Subject: Seated stretching machine for our hotel gyms and clinics

Hello,

We fit out hotel gyms and physiotherapy clinics. We need a seated stretching machine: the user sits with the knees supported, holds a handlebar in front and leans back, and the seat and knee support tip back together so that body weight does the stretching. It must work without power. We expect to take 2,000 a year.

Users weigh up to 136 kg (300 lb), and nothing may take a set at one and a half times that. The seat should tip at least 45 degrees. People will haul on the handlebar with up to 500 N, and it should be 30 to 40 mm thick to hold. The machine must not go over backwards, even if somebody's hands slip. Pushed right back and empty, the seat should stay there, because standing users stretch the front of the thigh against it. They also want somewhere to rest a heel, 500 to 800 mm above the floor.

Corners are tight: at most 1,300 mm long, 700 mm wide and 1,150 mm high. A therapist often stands close behind the user's back. One person must be able to move the machine, so please keep it under 33 kg. Our floors are seldom flat.

Reckon on 50 full tips a day, 300 days a year, for five years. It is wiped with disinfectant daily, and nobody will grease it. Where steel moves past steel, leave a finger 25 mm, as ISO 13854 asks, or a gap too narrow to enter.

We can pay about 260 euros a machine, ex works. The shop that will build it is a tube and plate fabricator with a small upholstery bench. There is no money for press or casting tools.

Regards,
Purchasing, fitness and therapy equipment

---

**What the body does to the machine**

A 136 kg user weighs 1,335 N, and the pull on the handlebar is 500 N. The hard cases are the user fully tipped back, the user sitting at rest while hauling on the bar, and a whole user standing on one foot support.

**One hinge under the seat**

The seat could run on a curved track or turn on a pin. With the middle of the seat 392 mm from the centre of turning, a 50 degree track needs a 342 mm arc of rolled rail and a set of rollers, all open to dirt. A pin needs two bushes, and wins on cost.

Seat post and knee pad share one arm, so they turn as one body. At rest the middle of the seat is 180 mm ahead of the pin and its weight holds the arm down, so no latch is needed. The foot pegs sit on the pin's own axis, 216 mm above the floor. Stepping on them does not turn the seat, and one shaft serves as hinge and pegs.

**Keeping the user ahead of the rear feet**

I take the body's centre as 250 mm off the cushion, square to it. At 50 degrees it lies 236 mm behind the pin. The rear feet stand 293 mm behind the pin, which leaves 57 mm. A straight cross tube in the same place would put the feet 89 mm further forward, with the user's centre 32 mm behind them and only the machine's own weight holding it down. A straight tube set further back would take the therapist's floor space. So the tube's ends sweep back 40 degrees and its middle stays forward.

The sweep costs twist: 1,335 N × 89 mm = 119 N m passes from the beam into the tube's wall. Plain bending is only 28 MPa (668 N × 231 mm / 5.59 cm³), but the wall flexes locally at the beam's seam. The rear tube is therefore 57 x 2.5 in S355, while the front one is 57 x 2 in S235.

**A frame from one box tube**

Beam, leg, riser and upright are all 70 x 40 x 2 box tube in S235: one stock size, sawn and coped. The beam could run flat to the front tube with the upright standing on it. The handlebar's moment, 500 N × 811 mm = 406 N m, would then pass through a three-way joint on a round tube. Instead the beam turns up at 45 degrees and meets the upright 336 mm above its foot. The front joint then carries floor load only, and the corner is a plain mitre with a 4 mm plate in it.

The beam is worst loaded under the rest buffer, with the user seated and pulling: 324 N m from the front feet plus 409 N m from the bar, over 5.36 cm³, gives 137 MPa.

**Two soft stops and few places for fingers**

At rest the arm lies on a 50 x 50 rubber buffer, 290 mm from the pin. The stand under it is 4 mm flat bar bent astride the beam.

Fully tipped, the user's static moment is 1,335 N × 236 mm = 315 N m. I size the rear stop for 400 N m because the user arrives moving. Two 20 mm lugs under the hub meet a polyurethane buffer 92 mm from the pin, at 4.35 kN. A stop further out would see less force but leave an open jaw. Here plates box in the tooth, and the lugs' drum fills the box's mouth to slits of 3 to 6 mm. The arm stays at least 26 mm above the box. With plain edges the hub would turn 6 mm from the box's sides and 9 mm from the bracket's web, room enough for a fingertip. So the sides are cut to follow the hub at 3 mm, and a strip of 6 mm plate welded to the web leaves 3 mm there too. That shuts fingers out of the box, but beside these slits wedges stay open between the hub and the fixed plates.

Stop force and weight together push the pin back and down with 5.1 kN at 43 degrees. The leg rises at 42 degrees, so it is squeezed along its length and hardly bent.

**A pivot that nobody greases**

Two oiled sintered bronze bushes, 30 mm in bore and 25 mm long, see 5.1 kN / 1,500 mm² = 3.4 MPa. They run on a ground C45 journal with 0.05 mm of play. The peg screws clamp bracket, hardened washers and journal together, so the journal's length of 101.5 mm sets the 0.5 mm end float and the bent bracket does not. A user on the very tip of a peg puts 1,335 N × 159 mm = 212 N m into the 25 mm shaft, or 138 MPa. Half as much again makes 207 MPa, which C45 bears, as it yields at 305 or more.

**The rocker and its counterweight**

The post is 42.4 x 2.6 pipe, welded to both walls of a flat oval arm. Fully tipped it carries 1,335 N × 318 mm / 3.05 cm³ = 139 MPa. Arriving at the stop raises that by 400 / 315 to 177 MPa, and half as much again would bend S235, so the rocker is S355. The seat plate is 10 mm thick and weighs about 3.3 kg, far more than strength asks; its weight keeps the empty seat back.

**Handlebar and slipping hands**

The handlebar is a bent loop of 34 mm tube, dipped in PVC with its mount after welding. The dip needs no mould. It suits neither the frame's coating nor the frame's size, so the handlebar bolts on. Two M8 bolts pass through liners that keep the upright's thin walls from caving in.

For slipping hands I weigh a damper against a strap with two padded wrist loops. At this price I take the strap.

**How the shop makes it**

At 2,000 a year, plate is laser cut and bent with inside radii of at least a thickness, round tube is draw bent, and weldments are MIG welded in fixtures and powder coated. Closed hollows get vents. The hub is reamed, the bracket's holes drilled in line and the foot bosses tapped after welding, because welding moves them. Pads are plywood, cut foam and sewn polyurethane leather, stapled underneath. Bushes, buffers, plugs, grips, feet, wheel and fasteners are catalogue parts.

**Putting it together**

Weld, machine and coat first. Then fit rivet nuts, buffers, feet, caps and wheel to the frame. Press the bushes into the rocker, bolt on the pads and slide in the journal. Lower the rocker between the cheeks, slip in the washers, push the shaft through and clamp the pegs. The upright's sign goes on next, then the handlebar with its strap already round the mount.

**Check against the brief**

The floor anchors, the cure for the hub's wedges, the rest buffer's sleeve, the thicker bar for its stand and the strap's coated cloth asked for below are not in the model yet, and all five hold up its release.

- Size: met, 1,165 x 607 x 1,016 mm.
- Mass: met as drawn, about 30 kg against 33. What is still to be added must stay within the rest.
- Moving it: to be tested. Lifting the rear about 4 degrees brings a single wheel to the floor. One wheel is cheaper than two, but the frame must be held level.
- Uneven floors: met by four screw feet with some 20 mm of travel outward, as long as the front ones are screwed out. Screwed in by 5 mm, they let the wheel touch the floor.
- Tilt: met, 50 degrees.
- User's weight without a set: to be tested. I estimate 260 MPa in the rear tube at 2,000 N, against 355.
- Handlebar pull: met in plain bending by the beam, at (1.5 × 324 + 409) / 5.36 = 167 MPa against 235, but missed by the rest buffer's stand. It sees 211 MPa with a 136 kg user; one and a half times that weight raises the buffer's force from 2.6 to 3.3 kN and the stress to about 268 MPa, so its bar must be 5 mm thick, for 172 MPa. The seams and the 400 N m stop need a proof load on the first frame. The bar's two bolts hold by friction and need retightening.
- Grip: met, 34 mm tube under a thin skin.
- Going over backwards: met by 57 mm while a seated user holds on. Missed for a user who lets go without the strap: 100 kg falling from the balance point brings 981 N × 45 mm = 44 J, and I estimate that 20 J tips the machine. Missed too for someone who stands on the floor and hauls on the bar: 500 N × 896 mm = 448 N m, against at most 294 N × 992 mm = 292 N m from the empty machine's weight. Whether the loops hold a limp hand is to be tested. Even 33 kg on 1,300 mm would bring only 324 N × 1,300 mm = 421 N m, so the front tube must be held to the floor by anchors that one person can undo. Held down, the machine no longer gives way under a falling user, so the load on anchors, frame and rear stop has to be worked out, and each place needs a drilled floor, which the buyer has yet to agree to.
- Empty seat staying back: to be tested. I estimate balance just under 49 degrees, a thin margin.
- Heel rest: met, a crossbar at 653 mm.
- Therapist's room: met by the swept tube, whose middle stays about 98 mm ahead of its ends.
- Life: 75,000 tips, to be tested. I estimate the rear tube's seam to be at its limit at 100,000.
- Greasing: none planned, as the bushes hold their own oil; their wear is to be measured over the 75,000 tips.
- Cleaning: coated steel and wipeable covers serve it, once tried with the buyer's disinfectant; the webbing, its cuffs and the sleeve's folds are harder to clean, so all three must be of coated cloth.
- Fingers: missed round the hub; otherwise met between steel parts. Slits of 3 mm keep fingers out of the stop's box, but the hub still turns 9 to 24 mm from the web below the strip, 11 to 19 mm above it, and 8 to 21 mm from the front edges of the box's sides. These wedges must be filled to 3 mm or cut back to 25 mm. Missed too at the rest buffer, where a finger is still squeezed. A slack folding sleeve, sewn on the upholstery bench, must close off the buffer from stand to arm at every angle; its wear over the 75,000 tips and its drag on the empty seat's thin balance have to be tested.
- Cost: not costed. Parts and hours have to be priced against the 260 euros before release. The single box section, the strap, the dipped grip and the one wheel serve it, and no press or casting tools are needed.

design.py (build123d, millimetres) builds the pieces and their assembly, and ends with product, the parts list, where each made piece names the folder of its shop programs. Its other words: bodies: what moves as one, the first standing still; joins: how the copies of a body hold; joints: a tree, each at 0 in the pose drawn; holds_by: the pair that keeps a setting, or hand, or load; stops: copies that meet at the end of a range; order: each copy with the way it comes from, and how far; show: about six seconds of the product at work; seat: steadied by a rider; carries: the load of its use; yearly: how many are made in a year; spec: the ratings, loads, sizes and flows of such a product. Part 1 of 2:

FILE: design.py
"""Seated stretching machine: a seat and a knee pad rock on a welded frame behind a loop handlebar."""
from collections import namedtuple
from functools import partial
from math import acos, cos, degrees, pi, radians, sin, sqrt, tan

from build123d import *


# Stabilisers and feet
STAB_D, STAB_Z, FRONT_Y = 57, 85, 970
STAB_CORNER, STAB_SWEEP, STAB_R, STAB_END = 160, 40, 150, 162
FOOT_D, FOOT_H, REAR_FOOT = 52, 14, 139
FRONT_WALL, REAR_WALL, FRONT_FOOT = 2, 2.5, 105  # the rear tube carries the whole user when the seat is tipped
BOSS_D, BOSS_L, BOSS_OUT, BOSS_SEAT = 22, 25, 10, 22.25  # welded bosses for the feet's M10 studs
CAP_DOME, CAP_RIM, CAP_WALL, SKIRT_L, NIP = 10, 1.5, 3, 11, 0.4  # the crossbar's grips are stretched by NIP a side
TAG_W, TAG_ARC, TAG_T, TAG_PITCH, TAG_UP = 110, 40, 1, 95, 22  # rating plate
M5, M5_HOLE, M8_HOLE, M10, M10_HOLE, VENT = 5, 5.5, 9, 10, 11, 3
INSERT_D, INSERT_L, INSERT_SUNK = 7, 11.5, 0.25  # seat of an M5 rivet nut
SLIP = 0.5  # room between bent, welded and coated pieces

# Frame of box tube
TUBE_W, TUBE_R = 70, 8
TUBE_H, TUBE_WALL, COPE = 40, 2, 4  # a coped end reaches COPE round the corners of the tube that it meets
LEG_ANGLE, LEG_OVER, RISE = 42, 10, 45  # the leg's axis passes LEG_OVER above the pivot
BEAM_L, BEAM_DROP, VENT_AT, MITRE_RIM = 572, 6, 110, 3.5  # the beam runs level under the rocker
LEAN, UPRIGHT_L = 10, 899
CROSS_D, CROSS_L, CROSS_UP = 25, 318, 577
CROSS_WALL, CROSS_HOLE = 2, 25.4  # through a 1 inch hole
GRIP_D, GRIP_L = 32, 112
LINER_D, LINER_SEAT, LINER_CHAMFER = 14, 14.4, 17  # the tubes that take the clamp of the mount's bolts

# Transport wheel
WHEEL_D, WHEEL_W, WHEEL_EDGE, WHEEL_AHEAD, WHEEL_Z = 60, 24, 3, 38, 35
SPACER_D, SPACER_WALL, SPACER_L, WHEEL_PLAY, EAR_R = 12, 1.5, 25, 0.4, 14

# Pivot
PLATE_T, PLATE_R = 4, 4
PIVOT_Y, PIVOT_Z, HUB_D, HUB_L = 204, 216, 50, 96
BUSH_BORE, BUSH_D, BUSH_L, FLANGE_D, FLANGE_T = 30, 35, 25, 40, 2.5  # flanged sintered bush
THRUST_D, THRUST_T, FLOAT, RUNNING = 42, 1, 0.5, 0.05
JOURNAL_L = HUB_L + 2 * FLANGE_T + FLOAT  # sets the end float between the thrust washers
CHEEK_T, CHEEK_BEND, WEB_BACK, WEB_ABOVE, WEB_BELOW, WEB_LEAN = 6, 8, 40, 28, 35, 15  # the bracket's web stands behind the hub
CHEEK_X = JOURNAL_L / 2 + THRUST_T + SLIP  # the peg screws draw the cheeks onto thrust washers and journal
PEG_D, PEG_SPAN, PEG_CAP, PEG_CHAMFER, SPIGOT, SINK_D = 30, 435, 4, 1.5, 3, 18  # countersunk for ISO 10642 M8
PEG_L = PEG_SPAN / 2 - PEG_CAP - CHEEK_X - CHEEK_T
SHAFT_D, SHAFT_HOLE, SHAFT_L, SHAFT_TAP = 25, 25.25, 416, 22  # bright bar h9 in drilled holes

# Rocker
ARM_W, ARM_H, SLOPE = 76.2, 38.1, 7  # 3 x 1 1/2 inch flat oval tube
POST_D, POST_AHEAD, POST_L = 42.4, 180, 280  # 1 1/4 inch pipe
ARM_L, POST_WALL, POST_THROUGH, POST_SEAT = 455, 2.6, 26, 42.8

# Its two stops
SWING, FINGER, SLIT = 50, 26, 3  # beside the rocker a gap stays over FINGER, or is a slit that no finger enters, save for the wedges round the hub
BUFFER_D, BUFFER_H, BUFFER_AHEAD, STAND_L, STAND_H, STAND_T, GUARD_T = 50, 50, 290, 50, 104, 4, 3
STOP_D, STOP_H, STOP_REACH, STOP_DOWN, STOP_T, STOP_LIP = 40, 30, 92, 60, 6, 65  # the lug meets its buffer STOP_DOWN below level
LUG_T, DRUM_R, LUG_L = 20, 67, STOP_REACH + STOP_D / 2
LUG_BACK = [(LUG_L - 3, -12), (76, -22), (60, -14), (50, -3)]  # along and behind its face: clears the leg and the bracket's web
GUARD_X, STAND_W = LUG_T + 5, TUBE_W + 0.3
STRIP_L, STRIP_ABOVE, STRIP_BELOW = 99, 13, 4  # on the bracket's web, level with the hub

# Pads: width at the rear and the front, length and height inside the cover; bolt pattern and plate
Pad = namedtuple("Pad", "rear front length height bolts_x bolts_y plate_w plate_t")
SEAT = Pad(340, 310, 226, 48, 130, 144, 250, 10)  # this plate's weight keeps the empty seat tipped back
KNEE = Pad(380, 390, 208, 44, 140, 90, 168, 4)
SEAT_TILT, SEAT_AHEAD, KNEE_AHEAD = 30, 7, 390
PAD_CORNER, CROWN, SHOULDER, BOARD_EDGE = 25, 18, 45, 8
BOARD_T, VINYL, BACKING, WRAP, STAPLES, PLATE_RIM = 15, 1, 0.5, 20, 12, 14
TNUT_D, TNUT_FLANGE, TNUT_T = 10, 22, 1.5  # M8 T-nut
FLAP_W, FLAP_H, FLAP_UNDER = 70, 14, 18

# Handlebar, mount and placard
LOOP_W, LOOP_L, LOOP_TOP, LOOP_SLOPE, LOOP_R, LOOP_TILT = 408, 205, 200, 32, 56, 30
LOOP_D, MOUNT_W, MOUNT_L, MOUNT_REACH = 34, TUBE_W + 2 * SLIP, 70, 43
LOOP_WALL, LOOP_GAP = 2, 0.5
MOUNT_NOSE, MOUNT_DROP, MOUNT_DOWN = 11, 50, 72  # outline of the cheeks
MOUNT_BOLTS = (27, 60)  # below the top of the upright
PLACARD_W, PLACARD_L, PLACARD_T, PLACARD_CORNER, PLACARD_DOWN = 304, 62, 2, 10, 24
PLACARD_TAB, PLACARD_TAB_L, PLACARD_PITCH, PLACARD_SCREW = 280, 30, 40, 19  # stiffening flange

WEB_W, WEB_T, WEB_R, VEE, RAMP, TAIL_DROP, LAP = 25, 1.5, 3, 106, 20, 200, 1.6  # LAP: from one layer to the next
WRIST_R, WRIST_TOP, WRIST_SHOULDER, WRIST_H, WRIST_TILT, WRIST_PITCH, WRIST_ASIDE = 31, 24, 30, 100, 22, 35, 6
SEAM = 1.5 * WEB_W  # length of a box-stitched lap
CUFF_W, CUFF_T, CUFF_LEG = 34, 3, 14
COLLAR_X, COLLAR_R, RUN = MOUNT_W / 2 - PLATE_R, PLATE_T + PLATE_R + WEB_T / 2, 1 / tan(radians(LOOP_TILT))
COLLAR_UP = Vector(0, 0, 1).rotate(Axis.X, -LOOP_TILT)
COLLAR_EDGE = Vector(0, (COLLAR_X + pi / 2 * COLLAR_R) * RUN - VEE, -PLATE_T - PLATE_R)
COLLAR_SIDE = MOUNT_NOSE - COLLAR_EDGE.rotate(Axis.X, LOOP_TILT).Y

# Places: y runs along each tube
REAR = Pos(0, 0, STAB_Z)
FRONT = Pos(0, FRONT_Y, STAB_Z)
BEAM = REAR * Pos(0, 0, -BEAM_DROP)
MITRE = BEAM * Pos(0, BEAM_L, 0) * Rot(RISE / 2 - 90, 0, 0)
RISER = MITRE * Pos(0, 0, PLATE_T) * Rot(RISE / 2 + 90, 0, 0)
UPRIGHT = FRONT * Rot(90 + LEAN, 0, 0)
AXLE = Pos(0, PIVOT_Y, PIVOT_Z)
PIVOT_H = PIVOT_Z - BEAM.position.Z - TUBE_H / 2
BRACKET = AXLE * Rot(WEB_LEAN - 90, 0, 0)
LEG_FOOT = (PIVOT_H + LEG_OVER * cos(radians(LEG_ANGLE))) / sin(radians(LEG_ANGLE))
LEG = AXLE * Rot(LEG_ANGLE, 0, 0) * Pos(0, -LEG_FOOT, LEG_OVER)
STOP = AXLE * Rot(-STOP_DOWN, 0, 0)
PIVOT = AXLE * Rot(SLOPE, 0, 0)
LUG = STOP * Rot(-SWING, 0, 0)
STAND = PIVOT * Pos(0, BUFFER_AHEAD, -ARM_H / 2 - BUFFER_H)
POST = PIVOT * Pos(0, POST_AHEAD, 0) * Rot(90, 0, 0)
SEAT_AT = POST * Pos(0, POST_L, 0) * Rot(-90 - SLOPE - SEAT_TILT, 0, 0) * Pos(0, SEAT_AHEAD, SEAT.plate_t + BACKING)
KNEE_AT = PIVOT * Pos(0, KNEE_AHEAD, ARM_H / 2 + KNEE.plate_t + BACKING)
UPRIGHT_TOP = UPRIGHT * Pos(0, UPRIGHT_L, 0)
HANDLE = UPRIGHT_TOP * Rot(LOOP_TILT - 90 - LEAN, 0, 0) * Pos(0, MOUNT_REACH, PLATE_T + PLATE_R)
PLACARD = UPRIGHT_TOP * Pos(0, -PLACARD_DOWN, TUBE_H / 2) * Rot(-90, 0, 0)
TAG = Rot(90 - TAG_UP, 0, 0)
HANG = LOOP_D / 2 + WEB_T / 2
TAIL_END = HANDLE * Pos(0, -LOOP_L, 0) * Rot(-LOOP_TILT, 0, 0) * Pos(0, -HANG, -TAIL_DROP)
WRIST = TAIL_END * Rot(WRIST_TILT, 0, 0) * Pos(0, -WEB_R - WEB_W / 2, WEB_T + LAP)
WRISTS = [WRIST * Pos(-WRIST_ASIDE, 0, 0), WRIST * Pos(0, -WRIST_PITCH, 0)]
LEG_MITRES, RISER_MITRES, UPRIGHT_MITRE = (LEG_ANGLE - 90, LEG_ANGLE - WEB_LEAN), (RISE / 2, RISE - LEAN), LEAN - LOOP_TILT
LEG_L = (-(BRACKET.inverse() * LEG).position.Z - WEB_BACK) / cos(radians(LEG_MITRES[1]))
RISER_L = ((UPRIGHT.inverse() * RISER).position.Z - TUBE_H / 2) / cos(radians(RISER_MITRES[1]))
LEG_EAR, RISER_EAR = COPE / cos(radians(LEG_MITRES[0])), COPE / cos(radians(RISER_MITRES[1]))
STOP_END = (PIVOT_H + STOP_H * cos(radians(STOP_DOWN))) / sin(radians(STOP_DOWN))  # where the stop plate meets the beam
STAB_ARMS = [Pos(side * STAB_CORNER, 0, 0) * Rot(0, 0, side * (90 - STAB_SWEEP) + 180) for side in (-1, 1)]
SIDES = [Rot(0, -90, 0), Rot(0, 90, 0)]  # z points left, right
UNDER = Rot(180, 0, 0)
LINER_ENDS = [Pos(0, UPRIGHT_L - down, 0) * side * Pos(0, 0, TUBE_W / 2) for down in MOUNT_BOLTS for side in SIDES]
LOOP_VENT = Pos(MOUNT_W / 4, 0, -LOOP_D / 2) * UNDER
TUBE_VENT = Pos(0, VENT_AT, -TUBE_H / 2) * UNDER


def polar(length, angle):
    return Vector(length * cos(radians(angle)), length * sin(radians(angle)))


def seen(base, place, y, z):
    """A point of one place, in the y and z of another."""
    at = (base.inverse() * place * Pos(0, y, z)).position
    return at.Y, at.Z


def ring(d, wall):
    with BuildSketch() as s:
        Circle(d / 2)
        Circle(d / 2 - wall, mode=Mode.SUBTRACT)
    return s.sketch


def hollow(outline):
    with BuildSketch() as s:
        add(outline)
        offset(amount=-TUBE_WALL, mode=Mode.SUBTRACT)
    return s.sketch


BOX, OVAL = RectangleRounded(TUBE_W, TUBE_H, TUBE_R), SlotOverall(ARM_W, ARM_H)


def tube(section, length, start=0, end=0):
    """A length of stock along y, its ends mitred about x."""
    with BuildPart() as p:
        with BuildSketch(Plane.XZ.offset(TUBE_W)):
            add(section)
        extrude(amount=-length - 2 * TUBE_W)
        split(bisect_by=Plane((0, 0, 0), z_dir=(0, 1, -tan(radians(start)))))
        split(bisect_by=Plane((0, length, 0), z_dir=(0, -1, tan(radians(end)))))
    return p.part


def channel(cheek, width, t, r, base, up=1):
    """A plate bent to a U, width inside: the cheek's outline (y, z) at both sides of a web whose outer face is at z = base."""
    with BuildPart() as p:
        with BuildSketch(Plane.XZ):
            with Locations((0, base + up * 200)):
                RectangleRounded(width + 2 * t, 400, r + t)
                RectangleRounded(width, 400 - 2 * t, r, mode=Mode.SUBTRACT)
        extrude(amount=200, both=True)
        with BuildSketch(Plane.YZ):
            add(cheek)
        extrude(amount=width, both=True, mode=Mode.INTERSECT)
    return p.part


def band(line, width, t, plane):
    """A strip whose middle follows a line in a plane."""
    with BuildPart() as p:
        path = plane * line
        with BuildSketch(Plane(path @ 0, x_dir=plane.z_dir, z_dir=path % 0)):
            Rectangle(width, t)
        sweep(path=path)
    return p.part


# ---- Frame
def stabiliser_line():
    left, right = [(arm * Pos(0, STAB_END, 0)).position for arm in STAB_ARMS]
    with BuildLine() as line:
        FilletPolyline(left, (-STAB_CORNER, 0, 0), (STAB_CORNER, 0, 0), right, radius=STAB_R)
    return line.wire()


def foot_places(out):
    return [arm * Pos(0, out, -STAB_D / 2) * UNDER for arm in STAB_ARMS]


def stabiliser(foot, wall):
    path = stabiliser_line()
    with BuildPart() as p:
        with BuildSketch(Plane(path @ 0, z_dir=path % 0)):
            add(ring(STAB_D, wall))
        sweep(path=path)
        with Locations(*foot_places(foot)):
            Hole(BOSS_SEAT / 2, 4 * wall)
    return p.part


def make_front_stabiliser():
    return stabiliser(FRONT_FOOT, FRONT_WALL)


def make_rear_stabiliser():
    with BuildPart() as p:
        add(stabiliser(REAR_FOOT, REAR_WALL))
        with Locations(TAG * Pos(0, 0, STAB_D / 2)), GridLocations(TAG_PITCH, 0, 2, 1):
            Hole(INSERT_D / 2, 2 * REAR_WALL)
    return p.part


def make_foot_boss():
    return stack((BOSS_D, BOSS_OUT - BOSS_L, BOSS_OUT), bore=M10)


def make_leg():
    """Is coped onto the beam, and carries the pivot bracket on its end."""
    with BuildPart() as p:
        add(Pos(0, -LEG_EAR, 0) * tube(hollow(BOX), LEG_EAR + LEG_L, *LEG_MITRES))
        add(LEG.inverse() * BEAM * tube(BOX, BEAM_L), mode=Mode.SUBTRACT)
        with Locations(TUBE_VENT):
            Hole(VENT / 2, 2 * TUBE_WALL)
    return p.part


def make_beam():
    with BuildPart() as p:
        add(tube(hollow(BOX), BEAM_L, end=-RISE / 2))
        with Locations((0, 0, BEAM_DROP)):
            Cylinder(STAB_D / 2, 2 * TUBE_W, rotation=(0, 90, 0), mode=Mode.SUBTRACT)
        with Locations(TUBE_VENT):
            Hole(VENT / 2, 2 * TUBE_WALL)
    return p.part


def make_mitre_plate():
    """Is welded between beam and riser, and keeps their thin walls from folding at the corner."""
    with BuildPart() as p:
        with BuildSketch():
            RectangleRounded(TUBE_W + 2 * MITRE_RIM, TUBE_H / cos(radians(RISE / 2)) + 2 * MITRE_RIM, TUBE_R + MITRE_RIM)
            Circle(M8_HOLE / 2, mode=Mode.SUBTRACT)  # vents the riser
        extrude(amount=PLATE_T)
    return p.part


def make_riser():
    """Is mitred at its foot, and coped onto the upright."""
    with BuildPart() as p:
        add(tube(hollow(BOX), RISER_L + RISER_EAR, *RISER_MITRES))
        add(RISER.inverse() * UPRIGHT * tube(BOX, UPRIGHT_L), mode=Mode.SUBTRACT)
    return p.part


def make_upright():
    with BuildPart() as p:
        add(tube(hollow(BOX), UPRIGHT_L, end=UPRIGHT_MITRE))
        with BuildSketch(Plane.YZ):
            Circle(STAB_D / 2)
            with Locations((CROSS_UP, 0)):
                Circle(CROSS_HOLE / 2)
        extrude(amount=TUBE_W, both=True, mode=Mode.SUBTRACT)
        with Locations(*LINER_ENDS):
            CounterSinkHole(LINER_SEAT / 2, LINER_CHAMFER / 2, 2 * TUBE_WALL, 90)  # takes the liners' welds
        with Locations((0, UPRIGHT_L - PLACARD_DOWN - PLACARD_SCREW, TUBE_H / 2)), GridLocations(PLACARD_PITCH, 0, 2, 1):
            Hole(INSERT_D / 2, 2 * TUBE_WALL)
    return p.part


def make_mount_liner():  # welded through the upright and dressed flush
    return tube(ring(LINER_D, (LINER_D - M8_HOLE) / 2), TUBE_W)


def make_crossbar():
    return tube(ring(CROSS_D, CROSS_WALL), CROSS_L)


def make_rating_plate():
    with BuildPart() as p:
        with BuildSketch(Plane.YZ):
            add(ring(STAB_D + 2 * TAG_T, TAG_T))
            Polygon((0, 0), polar(STAB_D, 90 - TAG_ARC / 2), polar(STAB_D, 90 + TAG_ARC / 2), align=None, mode=Mode.INTERSECT)
        extrude(amount=TAG_W / 2, both=True)
        with GridLocations(TAG_PITCH, 0, 2, 1):
            Hole(M5_HOLE / 2)
    return p.part


def eye(a, b, centre, r):
    """An outline from a base, a on the left to b, up round an eye."""
    centre = Vector(centre)
    left, right = [centre + (to := Vector(end) - centre).normalized().rotate(Axis.Z, turn * degrees(acos(r / to.length))) * r for end, turn in ((a, -1), (b, 1))]
    with BuildSketch() as s:
        with BuildLine():
            Polyline(left, a, b, right)
            TangentArc(left, right, tangent=left - Vector(a))
        make_face()
    return s.sketch


def bracket_cheek():
    foot = -WEB_BACK + CHEEK_T + CHEEK_BEND
    with BuildSketch() as s:
        add(eye((-WEB_ABOVE, foot), (WEB_BELOW, foot), (0, 0), HUB_D / 2))
        Polygon((-WEB_ABOVE, -WEB_BACK), (WEB_BELOW, -WEB_BACK), (WEB_BELOW, foot), (-WEB_ABOVE, foot), align=None)
    return s.sketch


def make_pivot_bracket():
    with BuildPart() as p:
        add(channel(bracket_cheek(), 2 * CHEEK_X, CHEEK_T, CHEEK_BEND, -WEB_BACK))
        with Locations(SIDES[1]):
            Hole(SHAFT_HOLE / 2)
    return p.part


def make_hub_strip():
    """Narrows the gap between hub and web to a slit, astride the lugs. Its ends are bevelled to clear the bracket's bends."""
    with BuildPart() as p:
        with BuildSketch(Plane.XZ.offset(-STRIP_BELOW)):
            Polygon((CHEEK_T - STRIP_L / 2, 0), (STRIP_L / 2 - CHEEK_T, 0), (STRIP_L / 2, CHEEK_T), (-STRIP_L / 2, CHEEK_T), align=None)
        extrude(amount=STRIP_BELOW + STRIP_ABOVE)
        with Locations((0, -SLIT, 0)):
            Box(2 * GUARD_X, 50, 50, align=(Align.CENTER, Align.MIN, Align.CENTER), mode=Mode.SUBTRACT)
    return p.part


def make_stop_cheek():
    """Two of them prop the leg, and with the stop plate they box in lug and buffer. The top edge stays a finger's room under the arm, and a slit from the hub."""
    at, under, inside, clear = partial(seen, AXLE), -TUBE_H / 2, CHEEK_T + SLIP - WEB_BACK, -ARM_H / 2 - FINGER
    heel, toe = under * tan(radians(LEG_MITRES[0])) + 12, LEG_L + under * tan(radians(LEG_MITRES[1])) - 8  # short of the leg's welds
    with BuildPart() as p:
        with BuildSketch():
            Polygon(at(LEG, heel, under), (at(LEG, heel, under)[0], -PIVOT_H), at(STOP, STOP_END, STOP_H), at(STOP, STOP_LIP, STOP_H),
                    at(PIVOT, 8, clear), at(PIVOT, -12, -HUB_D / 2 - 2 * SLIT), (0, 0), at(BRACKET, 8, inside), at(BRACKET, WEB_BELOW + SLIP, inside),
                    at(LEG, toe, under), align=None)
            Circle(HUB_D / 2 + SLIT, mode=Mode.SUBTRACT)
        extrude(amount=GUARD_T)
    return p.part


def make_stop_plate():
    with BuildPart() as p:
        with BuildSketch():
            with Locations((0, STOP_LIP)):
                Rectangle(2 * (GUARD_X + GUARD_T), STOP_END - STOP_LIP, align=(Align.CENTER, Align.MIN))
            with Locations((0, STOP_REACH)):
                Circle(M8_HOLE / 2, mode=Mode.SUBTRACT)
        extrude(amount=STOP_T)
    return p.part


def stand_line():
    x, top = (STAND_W + STAND_T) / 2, -STAND_T / 2
    with BuildLine() as line:
        FilletPolyline((-x, -STAND_H), (-x, top), (x, top), (x, -STAND_H), radius=2 * STAND_T)
    return line.wire()


def make_buffer_stand():  # straddles the beam
    with BuildPart() as p:
        add(band(stand_line(), STAND_L, STAND_T, Plane.XZ))
        Hole(M10_HOLE / 2)
    return p.part


def make_wheel_tab():
    reach = sqrt(WHEEL_AHEAD**2 + (STAB_Z - WHEEL_Z) ** 2)
    with BuildPart() as p:
        with BuildSketch():
            add(eye(polar(STAB_D / 2, 140), polar(STAB_D / 2, 40), (0, reach), EAR_R))
            Circle(STAB_D / 2, mode=Mode.SUBTRACT)
            with Locations((0, reach)):
                Circle(M8_HOLE / 2, mode=Mode.SUBTRACT)
        extrude(amount=PLATE_T)
    return p.part


def make_wheel_spacer():
    return tube(ring(SPACER_D, SPACER_WALL), SPACER_L)


# ---- Rocker and pivot
def make_hub():
    with BuildPart() as p:
        Cylinder(HUB_D / 2, HUB_L)
        Hole(BUSH_D / 2)  # H7, reamed after welding
        chamfer(p.edges().filter_by(GeomType.CIRCLE), 0.5)
    return p.part


def make_arm():
    with BuildPart() as p:
        add(tube(hollow(OVAL), ARM_L))
        Cylinder(HUB_D / 2, 2 * ARM_W, rotation=(0, 90, 0), mode=Mode.SUBTRACT)
        with Locations((0, POST_AHEAD, 0)):
            Hole(POST_SEAT / 2)
    return p.part


def make_seat_post():
    """Passes through the arm, and is welded to both its walls."""
    return tube(ring(POST_D, POST_WALL), POST_THROUGH + POST_L, end=SLOPE + SEAT_TILT)

def make_stop_lug():  # two lie side by side
    """A drum that fills the mouth of the stop's box at every angle, and a tooth that meets the buffer."""
    at, far = partial(seen, PIVOT), 2 * DRUM_R
    root, top = at(BRACKET, 0, CHEEK_T + SLIT - WEB_BACK), -ARM_H / 2
    with BuildPart() as p:
        with BuildSketch() as s:
            Polygon((0, 0), at(LUG, far, 0), (far, -far), (far, top), (0, top), align=None)
            Circle(DRUM_R, mode=Mode.INTERSECT)
            Polygon((0, 0), root, *[at(LUG, *corner) for corner in LUG_BACK[::-1]], at(LUG, LUG_L, 0), align=None)
            Circle(HUB_D / 2, mode=Mode.SUBTRACT)
            fillet([s.vertices().sort_by_distance(at(LUG, *corner))[0] for corner in (*LUG_BACK, (DRUM_R, 0))], 5)
        extrude(amount=LUG_T)
    return p.part


def bolt_places(pad):
    return GridLocations(pad.bolts_x, pad.bolts_y, 2, 2).local_locations


def pad_plate(pad):
    with BuildPart() as p:
        with BuildSketch(Plane.XY.offset(-BACKING)):
            RectangleRounded(pad.plate_w, pad.bolts_y + 2 * PLATE_RIM, PLATE_RIM)
            with Locations(*bolt_places(pad)):
                Circle(M8_HOLE / 2, mode=Mode.SUBTRACT)
        extrude(amount=-pad.plate_t)
    return p.part


def make_seat_plate():
    return pad_plate(SEAT)


def make_knee_plate():
    return pad_plate(KNEE)


def make_journal():
    """The bushes run on it. It is clamped between the cheeks with a thrust washer at each end, so that it stands still with shaft and pegs."""
    with BuildPart() as p:
        Cylinder((BUSH_BORE - RUNNING) / 2, JOURNAL_L)
        chamfer(p.edges().filter_by(GeomType.CIRCLE), 0.5)
        Hole(SHAFT_HOLE / 2)
    return p.part


def make_shaft():
    with BuildPart() as p:
        Cylinder(SHAFT_D / 2, SHAFT_L)
        chamfer(p.edges().filter_by(GeomType.CIRCLE), 2)
        with Locations(Pos(0, 0, SHAFT_L / 2), UNDER * Pos(0, 0, SHAFT_L / 2)):
            CounterSinkHole(4, 4.5, SHAFT_TAP, 90)  # M8
            Hole(3.4, SHAFT_TAP + 5)
    return p.part

def make_foot_peg():
    return tube(ring(PEG_D, (PEG_D - SHAFT_HOLE) / 2), PEG_L)


def make_peg_cap():
    with BuildPart() as p:
        Cylinder(PEG_D / 2, PEG_CAP, align=(Align.CENTER, Align.CENTER, Align.MIN))
        chamfer(p.edges().sort_by(Axis.Z)[-1], PEG_CHAMFER)
        Cylinder(SHAFT_D / 2, SPIGOT, align=(Align.CENTER, Align.CENTER, Align.MAX))
        with Locations((0, 0, PEG_CAP)):
            CounterSinkHole(M8_HOLE / 2, SINK_D / 2, counter_sink_angle=90)
    return p.part


# ---- Pads
def pad_corners(pad, grow):
    with BuildSketch() as s:
        y = pad.length / 2
        Polygon((-pad.rear / 2, -y), (pad.rear / 2, -y), (pad.front / 2, y), (-pad.front / 2, y), align=None)
        if grow:
            offset(amount=grow, kind=Kind.INTERSECTION, mode=Mode.REPLACE)
    return s.sketch


def pad_outline(pad, grow=0, inset=0):
    """The pad seen from above: grown all round, or drawn in with the same corner radius."""
    with BuildSketch() as s:
        add(pad_corners(pad, grow - inset))
        fillet(s.vertices(), PAD_CORNER + grow)
    return s.sketch


def cushion(pad, grow, z):
    """A pad from the height z up: straight to the seam, then crowned."""
    seam = pad.height - CROWN
    with BuildPart() as p:
        extrude(Pos(0, 0, z) * pad_outline(pad, grow), seam - z)
        for angle in range(0, 91, 15):
            with BuildSketch(Plane.XY.offset(seam + polar(CROWN + grow, angle).Y)):
                add(pad_outline(pad, grow, SHOULDER + grow - polar(SHOULDER + grow, angle).X))
        loft()
    return p.part


def slab(pad, grow, z0, z1):
    """The side of a pad, rounded along its lower edge."""
    with BuildPart() as p:
        extrude(Pos(0, 0, z0) * pad_outline(pad, grow), z1 - z0)
        fillet(p.edges().group_by(Axis.Z)[0], BOARD_EDGE + grow - VINYL)
    return p.part


def board(pad):
    with BuildPart() as p:
        add(slab(pad, VINYL, 0, BOARD_T))
        with Locations(*bolt_places(pad)):
            Hole(TNUT_D / 2)
    return p.part


def foam(pad):
    with BuildPart() as p:
        add(cushion(pad, 0, BOARD_T))
        with Locations(*[place * Pos(0, 0, BOARD_T) for place in bolt_places(pad)]):
            Cylinder(TNUT_FLANGE / 2 + 1, 4 * TNUT_T, mode=Mode.SUBTRACT)
    return p.part


def cover_top(pad):
    """The top panel; its edge lies inside the border, sewn to it."""
    with BuildPart() as p:
        add(cushion(pad, VINYL, BOARD_T + 1))
        add(cushion(pad, 0, BOARD_T), mode=Mode.SUBTRACT)
    return p.part


def cover_border(pad):
    """The border, wrapped under the board."""
    seam = pad.height - CROWN
    with BuildPart() as p:
        add(slab(pad, 2 * VINYL, -BACKING - VINYL, seam))
        add(slab(pad, VINYL, -BACKING, seam), mode=Mode.SUBTRACT)
        extrude(pad_outline(pad, VINYL - WRAP), -BACKING - VINYL, mode=Mode.SUBTRACT)
    return p.part


def backing(pad):
    """Cloth under the board; its edge is stapled under the border."""
    with BuildPart() as p:
        extrude(pad_outline(pad, VINYL - BOARD_EDGE), -BACKING)
        with Locations(*bolt_places(pad)):
            Hole(TNUT_D / 2)
    return p.part


make_seat_board, make_knee_board = partial(board, SEAT), partial(board, KNEE)
make_seat_foam, make_knee_foam = partial(foam, SEAT), partial(foam, KNEE)
make_seat_cover, make_knee_cover = partial(cover_top, SEAT), partial(cover_top, KNEE)
make_seat_border, make_knee_border = partial(cover_border, SEAT), partial(cover_border, KNEE)
make_seat_backing, make_knee_backing = partial(backing, SEAT), partial(backing, KNEE)


def flap_line():
    back, under = -SEAT.length / 2 - 2.5 * VINYL, -BACKING - 1.5 * VINYL
    with BuildLine() as line:
        FilletPolyline((back, FLAP_H), (back, under), (back + FLAP_UNDER, under), radius=BOARD_EDGE + 1.5 * VINYL)
    return line.wire()


def make_seam_flap():
    return band(flap_line(), FLAP_W, VINYL, Plane.YZ)


# ---- Handlebar
def loop_line():
    shoulder = -(LOOP_W - LOOP_TOP) / 2 * tan(radians(LOOP_SLOPE))
    right = [(LOOP_GAP / 2, 0), (LOOP_TOP / 2, 0), (LOOP_W / 2, shoulder), (LOOP_W / 2, -LOOP_L)]
    with BuildLine() as line:
        FilletPolyline(*right, *[(-x, y) for x, y in right[::-1]], radius=LOOP_R)
    return line.wire()


def make_loop():
    """The ends are butt welded over the mount. Its grip is a skin of dipped PVC."""
    path = loop_line()
    with BuildPart() as p:
        with BuildSketch(Plane(path @ 0, x_dir=(0, 0, 1), z_dir=path % 0)):
            add(ring(LOOP_D, LOOP_WALL))
        sweep(path=path)
        with Locations(LOOP_VENT):
            Hole(VENT / 2, 2 * LOOP_WALL)  # vents the last weld
    return p.part


def on_upright(down, back=0):
    """A point of the upright, below its top and toward the user, in the handlebar's y and z."""
    return seen(HANDLE, UPRIGHT_TOP, -down, back)


def mount_cheek():
    nose, bend, face = polar(MOUNT_NOSE, -LOOP_TILT), 2 * PLATE_T + PLATE_R, TUBE_H / 2 - 2 * SLIP
    with BuildSketch() as s:
        Polygon((-LOOP_D / 2, 0), (-MOUNT_L, 0), (-MOUNT_L, -bend - PLATE_T), on_upright(PLACARD_DOWN - PLACARD_T, face),
                on_upright(MOUNT_DOWN, face), on_upright(MOUNT_DOWN, -face), nose + polar(MOUNT_DROP, -90 - LOOP_TILT), nose, (-LOOP_D / 2, -bend), align=None)
        fillet(s.vertices().sort_by(Axis.Y)[:2], 2 * PLATE_T)
        Circle(LOOP_D / 2, mode=Mode.SUBTRACT)
        with Locations(*[on_upright(down) for down in MOUNT_BOLTS]):
            Circle(M8_HOLE / 2, mode=Mode.SUBTRACT)
    return s.sketch


def make_mount():
    return channel(mount_cheek(), MOUNT_W, PLATE_T, PLATE_R, 0, up=-1)


def placard_line():
    with BuildLine() as line:
        t = PLACARD_T
        FilletPolyline((-PLACARD_L / 2, -t / 2), (-t / 2, -t / 2), (-t / 2, -PLACARD_TAB_L), radius=1.5 * t)
    return line.wire()


def make_placard():
    with BuildPart() as p:
        add(band(placard_line(), PLACARD_TAB, PLACARD_T, Plane.YZ))  # flange
        fillet(p.edges().filter_by(Axis.Y).group_by(Axis.Z)[0], PLACARD_CORNER)
        with BuildSketch(), Locations((0, -2 * PLACARD_T)):
            RectangleRounded(PLACARD_W, PLACARD_L - 2 * PLACARD_T, PLACARD_CORNER, align=(Align.CENTER, Align.MAX))
        extrude(amount=-PLACARD_T)
        with Locations(Plane.XZ * Pos(0, -PLACARD_SCREW, PLACARD_T)), GridLocations(PLACARD_PITCH, 0, 2, 1):
            Hole(M5_HOLE / 2, PLACARD_T)
    return p.part


# ---- Strap
def collar_half(lift):
    """Webbing that runs level round the mount's nose, folds over its side, and crosses its sloping top to the tail's far edge."""
    vee = VEE + lift * RUN
    fold = Plane((COLLAR_X, COLLAR_X * RUN - vee, lift - PLATE_T - PLATE_R), x_dir=(0, 0, 1), z_dir=(0, 1, 0))
    turn = fold * Helix(2 * pi * COLLAR_R * RUN, pi / 2 * COLLAR_R * RUN, COLLAR_R)
    level = Plane(COLLAR_EDGE + (COLLAR_X + COLLAR_R, 0, 0), x_dir=(1, 0, 0), z_dir=COLLAR_UP).offset(-WEB_W / 2)
    long, tip = WEB_W / sin(radians(LOOP_TILT)), -WEB_W / 2
    with BuildLine() as side:
        FilletPolyline((0, -2 * long), (0, COLLAR_SIDE + WEB_R), (-COLLAR_X - COLLAR_R, COLLAR_SIDE + WEB_R), radius=WEB_R)
    with BuildPart() as p:
        add(band(side.wire(), WEB_W, WEB_T, level))
        split(bisect_by=Plane.XY.offset(fold.origin.Z), keep=Keep.BOTTOM)
        with BuildSketch(Plane.YZ.offset(COLLAR_X)), Locations((fold.origin.Y, lift)):
            Rectangle(long, WEB_T, align=(Align.MAX, Align.MIN))
        sweep(path=turn, is_frenet=True)
        with BuildSketch(Plane.XY.offset(lift)):
            Polygon((tip, tip * RUN - vee), (tip, tip * RUN - vee - long), (COLLAR_X, fold.origin.Y - long), (COLLAR_X, fold.origin.Y), align=None)
        extrude(amount=WEB_T)
    return p.part


def make_strap_collar():
    """Its ends lap over each other under the whole width of the tail, and all three layers are box-stitched."""
    with BuildPart() as p:
        add(collar_half(LAP))
        mirror(about=Plane.YZ, mode=Mode.REPLACE)
        add(collar_half(0))
    return p.part


def tail_line():
    """From the collar over the handlebar, down through both wrist loops and back to a lap on itself."""
    bar, z, down = Vector(-LOOP_L, 0), LAP + 1.5 * WEB_T, -90 - LOOP_TILT
    half, across = (90 - LOOP_TILT + RAMP) / 2, down - 90 + WRIST_TILT
    ramp = (-LOOP_L + HANG / sin(radians(RAMP)) - z / tan(radians(RAMP)), z)
    end = bar + polar(HANG, down - 90) + polar(TAIL_DROP, down)
    through = end + polar(2 * WEB_R + WEB_W + WRIST_PITCH, across)
    lap = end + polar(LAP, down - 90) - polar(2 * WEB_W, down)
    with BuildLine() as line:
        FilletPolyline((-VEE, z), ramp, bar + polar(HANG / cos(radians(half)), 90 - RAMP + half), end,
                       through, through + polar(2 * WEB_R, across - 90), lap, lap - polar(SEAM + WEB_R, down), radius=2 * [HANG] + 4 * [WEB_R])
    return line.wire()


def make_strap_tail():
    return band(tail_line(), WEB_W, WEB_T, Plane.YZ)


def wrist_line():
    middle = WRIST_R - WRIST_H
    with BuildLine() as line:
        FilletPolyline((-SEAM / 2, 0), (WRIST_TOP, 0), (WRIST_R, -WRIST_SHOULDER), (WRIST_R, middle), radius=[2 * WEB_R, WRIST_R])
        ThreePointArc((WRIST_R, middle), (0, -WRIST_H), (-WRIST_R, middle))
        FilletPolyline((-WRIST_R, middle), (-WRIST_R, -WRIST_SHOULDER), (-WRIST_TOP, -LAP), (SEAM / 2, -LAP), radius=[WRIST_R, 2 * WEB_R])
    return line.wire()


def make_wrist_loop():
    return band(wrist_line(), WEB_W, WEB_T, Plane.XZ)


def cuff_line():
    r, middle = WRIST_R - (WEB_T + CUFF_T) / 2, WRIST_R - WRIST_H
    with BuildLine() as line:
        Line((r, middle + CUFF_LEG), (r, middle))
        ThreePointArc((r, middle), (0, middle - r), (-r, middle))
        Line((-r, middle), (-r, middle + CUFF_LEG))
    return line.wire()


def make_wrist_cuff():
    return band(cuff_line(), CUFF_W, CUFF_T, Plane.XZ)


# ---- Bought parts
def stack(*levels, bore=0):
    """Round or hexagonal levels (size, z0, z1[, "hex"]) along z."""
    with BuildPart() as p:
        for size, z0, z1, *hexagon in levels:
            with BuildSketch(Plane.XY.offset(z0)):
                RegularPolygon(size / 2, 6, major_radius=False) if hexagon else Circle(size / 2)
            extrude(amount=z1 - z0)
        if bore:
            Hole(bore / 2)
    return p.part


def button_screw(length):  # ISO 7380 M8
    with BuildPart() as p:
        add(stack((8, -length, 0), (14, 0, 4.4)))
        fillet(p.edges().sort_by(Axis.Z)[-1], 3.5)
        add(stack((5, 2.2, 4.4, "hex")), mode=Mode.SUBTRACT)
    return p.part


def make_plate_screw():
    with BuildPart() as p:
        add(stack((M5, -12, 0), (9.5, 0, 3.7)))
        fillet(p.edges().sort_by(Axis.Z)[-1], 2)
        with Locations((0, 0, 3.7)), PolarLocations(0, 2, angular_range=180):
            Box(4.8, 1.1, 4, mode=Mode.SUBTRACT)
    return p.part


def make_countersunk_screw():
    with BuildPart() as p:
        Cone(4, 8.95, 4.95, align=(Align.CENTER, Align.CENTER, Align.MAX))
        add(stack((8, -25, -4)))
        add(stack((5, -3, 0, "hex")), mode=Mode.SUBTRACT)
    return p.part


def make_foot():
    with BuildPart() as p:
        add(stack((FOOT_D, 0, FOOT_H)))
        chamfer(p.edges().sort_by(Axis.Z)[-1], 6)
    return p.part


def skirt(outline, wall):
    """The part of a plug inside a tube of this outline and wall; its ribs are drawn as they lie in the tube."""
    with BuildPart() as p:
        with BuildSketch():
            add(outline)
            offset(amount=-wall, mode=Mode.REPLACE)
            offset(amount=-CAP_WALL, mode=Mode.SUBTRACT)
        extrude(amount=-SKIRT_L)
    return p.part


def flat_plug(outline, wall):
    with BuildPart() as p:
        extrude(outline, CAP_WALL)
        fillet(p.edges().group_by(Axis.Z)[-1], CAP_WALL - 1)
        add(skirt(outline, wall))
    return p.part


def make_end_cap(wall=FRONT_WALL):
    rim, inside, outline = STAB_D / 2, STAB_D / 2 - wall - CAP_WALL, Circle(STAB_D / 2)
    with BuildPart() as p:
        with BuildSketch(Plane.XZ):
            with BuildLine():
                side = Polyline((inside, 0), (rim, 0), (rim, CAP_RIM))
                TangentArc((0, CAP_DOME), side @ 1, tangent=(1, 0))
                TangentArc((0, CAP_DOME - CAP_WALL), side @ 0, tangent=(1, 0))
                Line((0, CAP_DOME), (0, CAP_DOME - CAP_WALL))
            make_face()
        revolve()
        add(skirt(outline, wall))
    return p.part


def make_crossbar_grip():
    wall = (GRIP_D - CROSS_D) / 2
    with BuildPart() as p:
        Cylinder(GRIP_D / 2, GRIP_L, align=(Align.CENTER, Align.CENTER, Align.MIN))
        fillet(p.edges().sort_by(Axis.Z)[-1], wall)
        Cylinder(CROSS_D / 2 - NIP, 2 * (GRIP_L - wall), mode=Mode.SUBTRACT)
    return p.part


def make_wheel():
    with BuildPart() as p:
        add(stack((WHEEL_D, -WHEEL_W / 2, WHEEL_W / 2), bore=SPACER_D + WHEEL_PLAY))
        fillet(p.edges().filter_by(GeomType.CIRCLE).group_by(SortBy.RADIUS)[-1], WHEEL_EDGE)
    return p.part


def make_staple():
    with BuildPart() as p:
        Box(12, 1, 0.6, align=(Align.CENTER, Align.CENTER, Align.MIN))
        with GridLocations(11.4, 0, 2, 1):
            Box(0.6, 1, 8, align=(Align.CENTER, Align.CENTER, Align.MAX))
    return p.part


def staple_places(pad):
    line = pad_outline(pad, -WRAP * 2 / 3).wire()
    return [Plane(line @ (k / STAPLES), x_dir=line % (k / STAPLES), z_dir=(0, 0, -1)).offset(BACKING + VINYL).location for k in range(STAPLES)]


if __name__ == "__main__":
    ACROSS = Rot(0, 0, -90)  # lays a tube's y along x
    FLAT_YZ = Plane.YZ.location
    WHEEL = Pos(0, FRONT_Y + WHEEL_AHEAD, WHEEL_Z)
    TABS = Plane(FRONT.position, x_dir=(0, WHEEL_Z - STAB_Z, -WHEEL_AHEAD), z_dir=(1, 0, 0)).location
    ENDS = [arm * Pos(0, STAB_END, 0) * Rot(-90, 0, 0) for arm in STAB_ARMS]
    FEET = [stab * place for stab, out in ((REAR, REAR_FOOT), (FRONT, FRONT_FOOT)) for place in foot_places(out)]
    CROSS = UPRIGHT * Pos(0, CROSS_UP, 0)
    PAD_BOLTS = [at * place for at, pad in ((SEAT_AT, SEAT), (KNEE_AT, KNEE)) for place in bolt_places(pad)]
    WASHERS = [place * UNDER * Pos(0, 0, BACKING + pad.plate_t) for place, pad in zip(PAD_BOLTS, 4 * [SEAT] + 4 * [KNEE])]
    TAG_SCREWS = [REAR * TAG * Pos(side * TAG_PITCH / 2, 0, STAB_D / 2) for side in (-1, 1)]
    PLACARD_SCREWS = [PLACARD * Pos(side * PLACARD_PITCH / 2, 0, -PLACARD_SCREW) * Rot(90, 0, 0) for side in (-1, 1)]
    WHEEL_X = (SPACER_L + SLIP) / 2
    BOLTS = [UPRIGHT_TOP * Pos(0, -down, 0) for down in MOUNT_BOLTS]
    LEFT, RIGHT = SIDES
    end_cap, grip, wheel_tab, peg, peg_cap = make_end_cap(), make_crossbar_grip(), make_wheel_tab(), make_foot_peg(), make_peg_cap()
    rear_cap, foot, staple, peg_screw = make_end_cap(REAR_WALL), make_foot(), make_staple(), make_countersunk_screw()
    foot_stud = stack((16, FOOT_H, FOOT_H + 8, "hex"), (10, FOOT_H, FOOT_H + 65))
    t_nut = stack((TNUT_D, -11, 0), (TNUT_FLANGE, 0, TNUT_T), bore=8)
    bush = stack((BUSH_D, FLANGE_T - BUSH_L, 0), (FLANGE_D, 0, FLANGE_T), bore=BUSH_BORE)
    thrust_washer = stack((THRUST_D, 0, THRUST_T), bore=SHAFT_HOLE)
    washer = stack((16, 0, 1.6), bore=8.4)
    pad_bolt, knee_bolt = [stack((8, -length, 0), (13, 0, 5.3, "hex")) for length in (25, 20)]
    insert = stack((INSERT_D, -INSERT_L, 0), bore=M5)  # its thin head sinks into the hole's edge
    foot_nut = stack((16, 0, 8.4, "hex"), bore=10)
    lock_nut = stack((13, 0, 6.8, "hex"), (12, 6.8, 9.2), bore=8)
    mount_bolt, plate_screw, mount_liner, stop_lug = button_screw(90), make_plate_screw(), make_mount_liner(), make_stop_lug()
    boss, stop_cheek, wrist_loop, wrist_cuff = make_foot_boss(), make_stop_cheek(), make_wrist_loop(), make_wrist_cuff()
    assembly = Compound(children=[
        REAR * make_rear_stabiliser(),  # Rear stabiliser-1
        FRONT * make_front_stabiliser(),  # Front stabiliser-1
        LEG * make_leg(),  # Leg-1
        BEAM * make_beam(),  # Beam-1
        MITRE * make_mitre_plate(),  # Mitre plate-1
        RISER * make_riser(),  # Riser-1
        UPRIGHT * make_upright(),  # Upright-1
        CROSS * ACROSS * Pos(0, -CROSS_L / 2, 0) * make_crossbar(),  # Crossbar-1
        *[CROSS * side * Pos(0, 0, (CROSS_L + GRIP_D - CROSS_D) / 2 - GRIP_L) * grip for side in SIDES],  # Crossbar grip
        *[place * ACROSS * Pos(0, -TUBE_W / 2, 0) * mount_liner for place in BOLTS],  # Mount liner
        BRACKET * make_pivot_bracket(),  # Pivot bracket-1

        BRACKET * Pos(0, 0, CHEEK_T - WEB_BACK) * make_hub_strip(),  # Hub strip-1
        *[AXLE * FLAT_YZ * Pos(0, 0, x) * stop_cheek for x in (-GUARD_X - GUARD_T, GUARD_X)],  # Stop cheek
        STOP * Pos(0, 0, STOP_H) * make_stop_plate(),  # Stop plate-1
        STOP * Pos(0, STOP_REACH, STOP_H) * UNDER * stack((STOP_D, 0, STOP_H), (8, -20, 0)),  # Stop buffer-1
        STAND * make_buffer_stand(),  # Buffer stand-1
        *[REAR * end * rear_cap for end in ENDS],  # Rear end cap
        *[FRONT * end * end_cap for end in ENDS],  # End cap
        *[place * boss for place in FEET],  # Foot boss
        *[place * Pos(0, 0, STAB_Z - STAB_D / 2) * UNDER * foot for place in FEET],  # Foot
        *[place * Pos(0, 0, STAB_Z - STAB_D / 2) * UNDER * foot_stud for place in FEET],  # Foot stud
        *[place * Pos(0, 0, BOSS_OUT) * foot_nut for place in FEET],  # Foot nut
        STAND * stack((BUFFER_D, 0, BUFFER_H), (M10, -28, 0)),  # Buffer-1
        STAND * UNDER * Pos(0, 0, STAND_T) * stack((16, 0, 8.4, "hex"), (15, 8.4, 11.4), bore=M10),  # Buffer nut-1
        REAR * TAG * make_rating_plate(),  # Rating plate-1
        *[place * Pos(0, 0, -INSERT_SUNK) * insert for place in TAG_SCREWS + PLACARD_SCREWS],  # Small rivet nut
        *[place * Pos(0, 0, TAG_T) * plate_screw for place in TAG_SCREWS],  # Plate screw
        *[TABS * Pos(0, 0, x) * wheel_tab for x in (-WHEEL_X - PLATE_T, WHEEL_X)],  # Wheel tab
        WHEEL * ACROSS * Pos(0, -SPACER_L / 2, 0) * make_wheel_spacer(),  # Wheel spacer-1
        WHEEL * RIGHT * make_wheel(),  # Wheel-1
        WHEEL * LEFT * Pos(0, 0, WHEEL_X + PLATE_T) * button_screw(45),  # Wheel bolt-1
        WHEEL * RIGHT * Pos(0, 0, WHEEL_X + PLATE_T) * lock_nut,  # Lock nut-1
        PIVOT * RIGHT * make_hub(),  # Hub-1

        PIVOT * make_arm(),  # Arm-1
        PIVOT * Pos(0, ARM_L, 0) * Rot(-90, 0, 0) * flat_plug(OVAL, TUBE_WALL),  # Arm plug-1
        *[PIVOT * FLAT_YZ * Pos(0, 0, x) * stop_lug for x in (-LUG_T, 0)],  # Stop lug
        POST * Pos(0, -POST_THROUGH, 0) * make_seat_post(),  # Seat post-1
        POST * Pos(0, -POST_THROUGH, 0) * Rot(90, 0, 0) * flat_plug(Circle(POST_D / 2), POST_WALL),  # Post plug-1
        SEAT_AT * make_seat_plate(),  # Seat plate-1
        KNEE_AT * make_knee_plate(),  # Knee plate-1
        *[PIVOT * side * Pos(0, 0, HUB_L / 2) * bush for side in SIDES],  # Bush
        *[PIVOT * side * Pos(0, 0, JOURNAL_L / 2) * thrust_washer for side in SIDES],  # Thrust washer
        PIVOT * RIGHT * make_journal(),  # Journal-1
        PIVOT * RIGHT * make_shaft(),  # Shaft-1
        *[PIVOT * side * Pos(0, 0, CHEEK_X + CHEEK_T) * Rot(90, 0, 0) * peg for side in SIDES],  # Foot peg
        *[PIVOT * side * Pos(0, 0, PEG_SPAN / 2 - PEG_CAP) * peg_cap for side in SIDES],  # Peg cap
        *[PIVOT * side * Pos(0, 0, PEG_SPAN / 2 - 0.05) * peg_screw for side in SIDES],  # Peg screw
        SEAT_AT * make_seat_board(),  # Seat board-1
        SEAT_AT * make_seat_foam(),  # Seat foam-1
        SEAT_AT * make_seat_cover(),  # Seat cover-1
        SEAT_AT * make_seat_border(),  # Seat border-1
        SEAT_AT * make_seat_backing(),  # Seat backing-1
        SEAT_AT * make_seam_flap(),  # Seam flap-1
        KNEE_AT * make_knee_board(),  # Knee board-1
        KNEE_AT * make_knee_foam(),  # Knee foam-1
        KNEE_AT * make_knee_cover(),  # Knee cover-1
        KNEE_AT * make_knee_border(),  # Knee border-1
        KNEE_AT * make_knee_backing(),  # Knee backing-1
        *[at * place * staple for at, pad in ((SEAT_AT, SEAT), (KNEE_AT, KNEE)) for place in staple_places(pad)],  # Staple
        *[place * Pos(0, 0, BOARD_T) * t_nut for place in PAD_BOLTS],  # T-nut
        *[place * washer for place in WASHERS],  # Washer
        *[place * Pos(0, 0, 1.6) * pad_bolt for place in WASHERS[:4]],  # Pad bolt
        *[place * Pos(0, 0, 1.6) * knee_bolt for place in WASHERS[4:]],  # Knee bolt
        HANDLE * make_loop(),  # Loop-1
        HANDLE * make_mount(),  # Mount-1
        *[place * LEFT * Pos(0, 0, MOUNT_W / 2 + PLATE_T) * mount_bolt for place in BOLTS],  # Mount bolt
        *[place * RIGHT * Pos(0, 0, MOUNT_W / 2 + PLATE_T) * lock_nut for place in BOLTS],  # Lock nut
        STOP * Pos(0, STOP_REACH, STOP_H + STOP_T) * lock_nut,  # Lock nut-4
        PLACARD * make_placard(),  # Placard-1
        *[place * Pos(0, 0, PLACARD_T) * plate_screw for place in PLACARD_SCREWS],  # Plate screw
        HANDLE * make_strap_collar(),  # Strap collar-1
        HANDLE * make_strap_tail(),  # Strap tail-1
        *[place * wrist_loop for place in WRISTS],  # Wrist loop
        *[place * wrist_cuff for place in WRISTS],  # Wrist cuff
    ])


def copies(name, *numbers):
    return [f"{name}-{n}" for n in numbers or (1,)]


def made(names, material, finish, **more):
    return {name: {"folder": name.lower().replace(" ", "_"), "material": material, "finish": finish, **more} for name in names.split(", ")}


def thread(male, d, pitch, z0, z1):
    return {"male": male, "d": d, "pitch": pitch, "from": [0, 0, z0], "to": [0, 0, z1]}


def way(place, x, y, z):
    """A direction of a place, in the product's frame."""
    return list((place * Pos(x, y, z)).position - place.position)


def put(names, direction=None, travel=60, **more):
    return {"put": [names] if isinstance(names, str) else names, **({"from": direction, "travel": travel} if direction else {}), **more}


def upholster(pad, at, first, *extras):
    up, down = way(at, 0, 0, 1), way(at, 0, 0, -1)
    return {"group": pad, "steps": [
        {"group": f"{pad} skin", "steps": [put(f"{pad} cover-1"), put(f"{pad} border-1", down), *extras]},
        put(f"{pad} board-1"), put(copies("T-nut", *range(4 * first + 1, 4 * first + 5)), up), put(f"{pad} foam-1", up), put(f"{pad} backing-1", down),
        put(f"@{pad} skin", up), put(copies("Staple", *range(STAPLES * first + 1, STAPLES * (first + 1) + 1)), down)]}


STEEL, STRONG = "mild steel S235", "structural steel S355"
DARK, SILVER, BLACK, RED = "#3e3a39 paint", "#b9c4c2 paint", "#2e2a29 plastic", "#d3190f fabric"
USER, PULL, STOP_TORQUE = 1335, 500, 400  # a user of 136 kg, and the pull on the handlebar, in N; that user arriving at the rear stop, in N m
X, NOT_X = [1, 0, 0], [-1, 0, 0]
UP, DOWN = way(PIVOT, 0, 0, 1), way(PIVOT, 0, 0, -1)
ROCKER = ["Hub", "Arm", "Arm plug", "Seat post", "Post plug", "Seat plate", "Knee plate", "Seam flap",
          *[f"{pad} {layer}" for pad in ("Seat", "Knee") for layer in ("board", "foam", "cover", "border", "backing")]]
CAP_WAYS = [way(arm, 0, 1, 0) for arm in STAB_ARMS]

product = {
    "name": "Seated stretching machine",
    "yearly": 2000,
    "pieces": {
        **made("Rear stabiliser", STRONG, DARK),
        **made("Front stabiliser, Leg, Beam, Riser, Upright, Crossbar, Wheel tab, Foot boss", STEEL, DARK),
        **made("Rating plate, Mitre plate, Stop cheek, Buffer stand, Pivot bracket, Hub strip, Placard", STEEL, DARK),
        **made("Loop, Mount", STEEL, "#3a3634 paint"),  # dipped in matt PVC as one piece
        **made("Stop plate, Mount liner", STRONG, DARK),
        **made("Hub, Arm, Seat post, Seat plate, Knee plate, Stop lug", STRONG, SILVER),
        **made("Journal", "steel C45", "steel"),
        **made("Shaft", "steel C45", "zinc steel", threads=[thread(False, 8, 1.25, s * SHAFT_L / 2, s * (SHAFT_L / 2 - SHAFT_TAP)) for s in (-1, 1)]),
        **made("Foot peg", STEEL, "chrome"),
        **made("Peg cap", "free-cutting steel 11SMnPb30", "chrome"),
        **made("Wheel spacer", STEEL, "zinc steel"),
        **made("Seat board, Knee board", "plywood", "plywood"),
        **made("Seat foam, Knee foam", "foam", "foam"),
        **made("Seat cover, Knee cover, Seat border, Knee border", "leather", "#3c3634 leather"),  # polyurethane leather, cut to its pattern and sewn; drawn as stretched on
        **made("Seam flap", "leather", "#2e2a29 leather"),  # polyurethane leather
        **made("Seat backing, Knee backing", "fabric", "black fabric"),
        **made("Strap collar, Strap tail, Wrist loop", "fabric", RED),  # woven polyester webbing, cut to length from the roll
        **made("Wrist cuff", "fabric", "#2e1a17 fabric"),
        "Foot": {"bought": "levelling foot 52, stud M10x65", "finish": "black rubber", "material": "rubber", "grams": 50},
        "Foot stud": {"bought": "levelling foot 52, stud M10x65", "finish": "zinc steel", "material": "steel", "grams": 50, "threads": [thread(True, 10, 1.5, FOOT_H + 65, FOOT_H + 8)]},
        "Buffer": {"bought": "rubber buffer 50x50, stud M10x28", "finish": "black rubber", "material": "rubber", "grams": 160, "threads": [thread(True, 10, 1.5, 0, -28)]},
        "Stop buffer": {"bought": "polyurethane buffer 40x30, 90 Shore A, stud M8x20", "finish": "black rubber", "material": "TPU", "grams": 70, "threads": [thread(True, 8, 1.25, 0, -20)]},
        **{name: {"bought": f"domed ribbed plug for 2 1/4 inch tube, {wall} mm wall", "finish": "#3e3a39 plastic", "material": "LDPE", "grams": 14}
           for name, wall in (("End cap", FRONT_WALL), ("Rear end cap", REAR_WALL))},
        "Arm plug": {"bought": "ribbed plug for 3 x 1 1/2 inch flat oval tube", "finish": BLACK, "material": "LDPE", "grams": 14},
        "Post plug": {"bought": "ribbed plug for 1 1/4 inch pipe", "finish": BLACK, "material": "LDPE", "grams": 8},
        "Crossbar grip": {"bought": "rubber handle grip for 25 mm bar, 112 long", "finish": "#3a3634 rubber", "material": "rubber EPDM", "grams": 45},
        "Wheel": {"bought": "nylon wheel 60x24, plain bore 12", "finish": BLACK, "material": "PA6", "grams": 45},
        "Small rivet nut": {"bought": "thin head rivet nut M5", "finish": "zinc steel", "material": "steel", "grams": 2, "threads": [thread(False, M5, 0.8, -4, -INSERT_L)]},
        "T-nut": {"bought": "pronged T-nut M8x11", "finish": "zinc steel", "material": "steel", "grams": 7, "threads": [thread(False, 8, 1.25, TNUT_T, -11)]},
        "Bush": {"bought": "oiled sintered bronze flanged bush 30x35x25", "finish": "bronze", "material": "sintered bronze", "grams": 48},
        "Thrust washer": {"bought": "hardened steel thrust washer 25x42x1", "finish": "blackened steel", "material": "spring steel", "grams": 7},
        "Staple": {"bought": "upholstery staple 12x8", "finish": "zinc steel", "material": "steel", "grams": 0.1},  # one in four is drawn
        "Foot nut": {"bought": "ISO4032 M10"}, "Lock nut": {"bought": "ISO7040 M8", "finish": "blackened steel"},
        "Buffer nut": {"bought": "ISO7040 M10"}, "Wheel bolt": {"bought": "ISO7380 M8x45"}, "Mount bolt": {"bought": "ISO7380 M8x90", "finish": "blackened steel"},
        "Washer": {"bought": "ISO7089 M8"},
        # these screws go in with thread locker
        "Peg screw": {"bought": "ISO10642 M8x25"}, "Pad bolt": {"bought": "ISO4017 M8x25"}, "Knee bolt": {"bought": "ISO4017 M8x20"},
        "Plate screw": {"bought": "ISO7045 M5x12", "finish": "blackened steel"},
    },
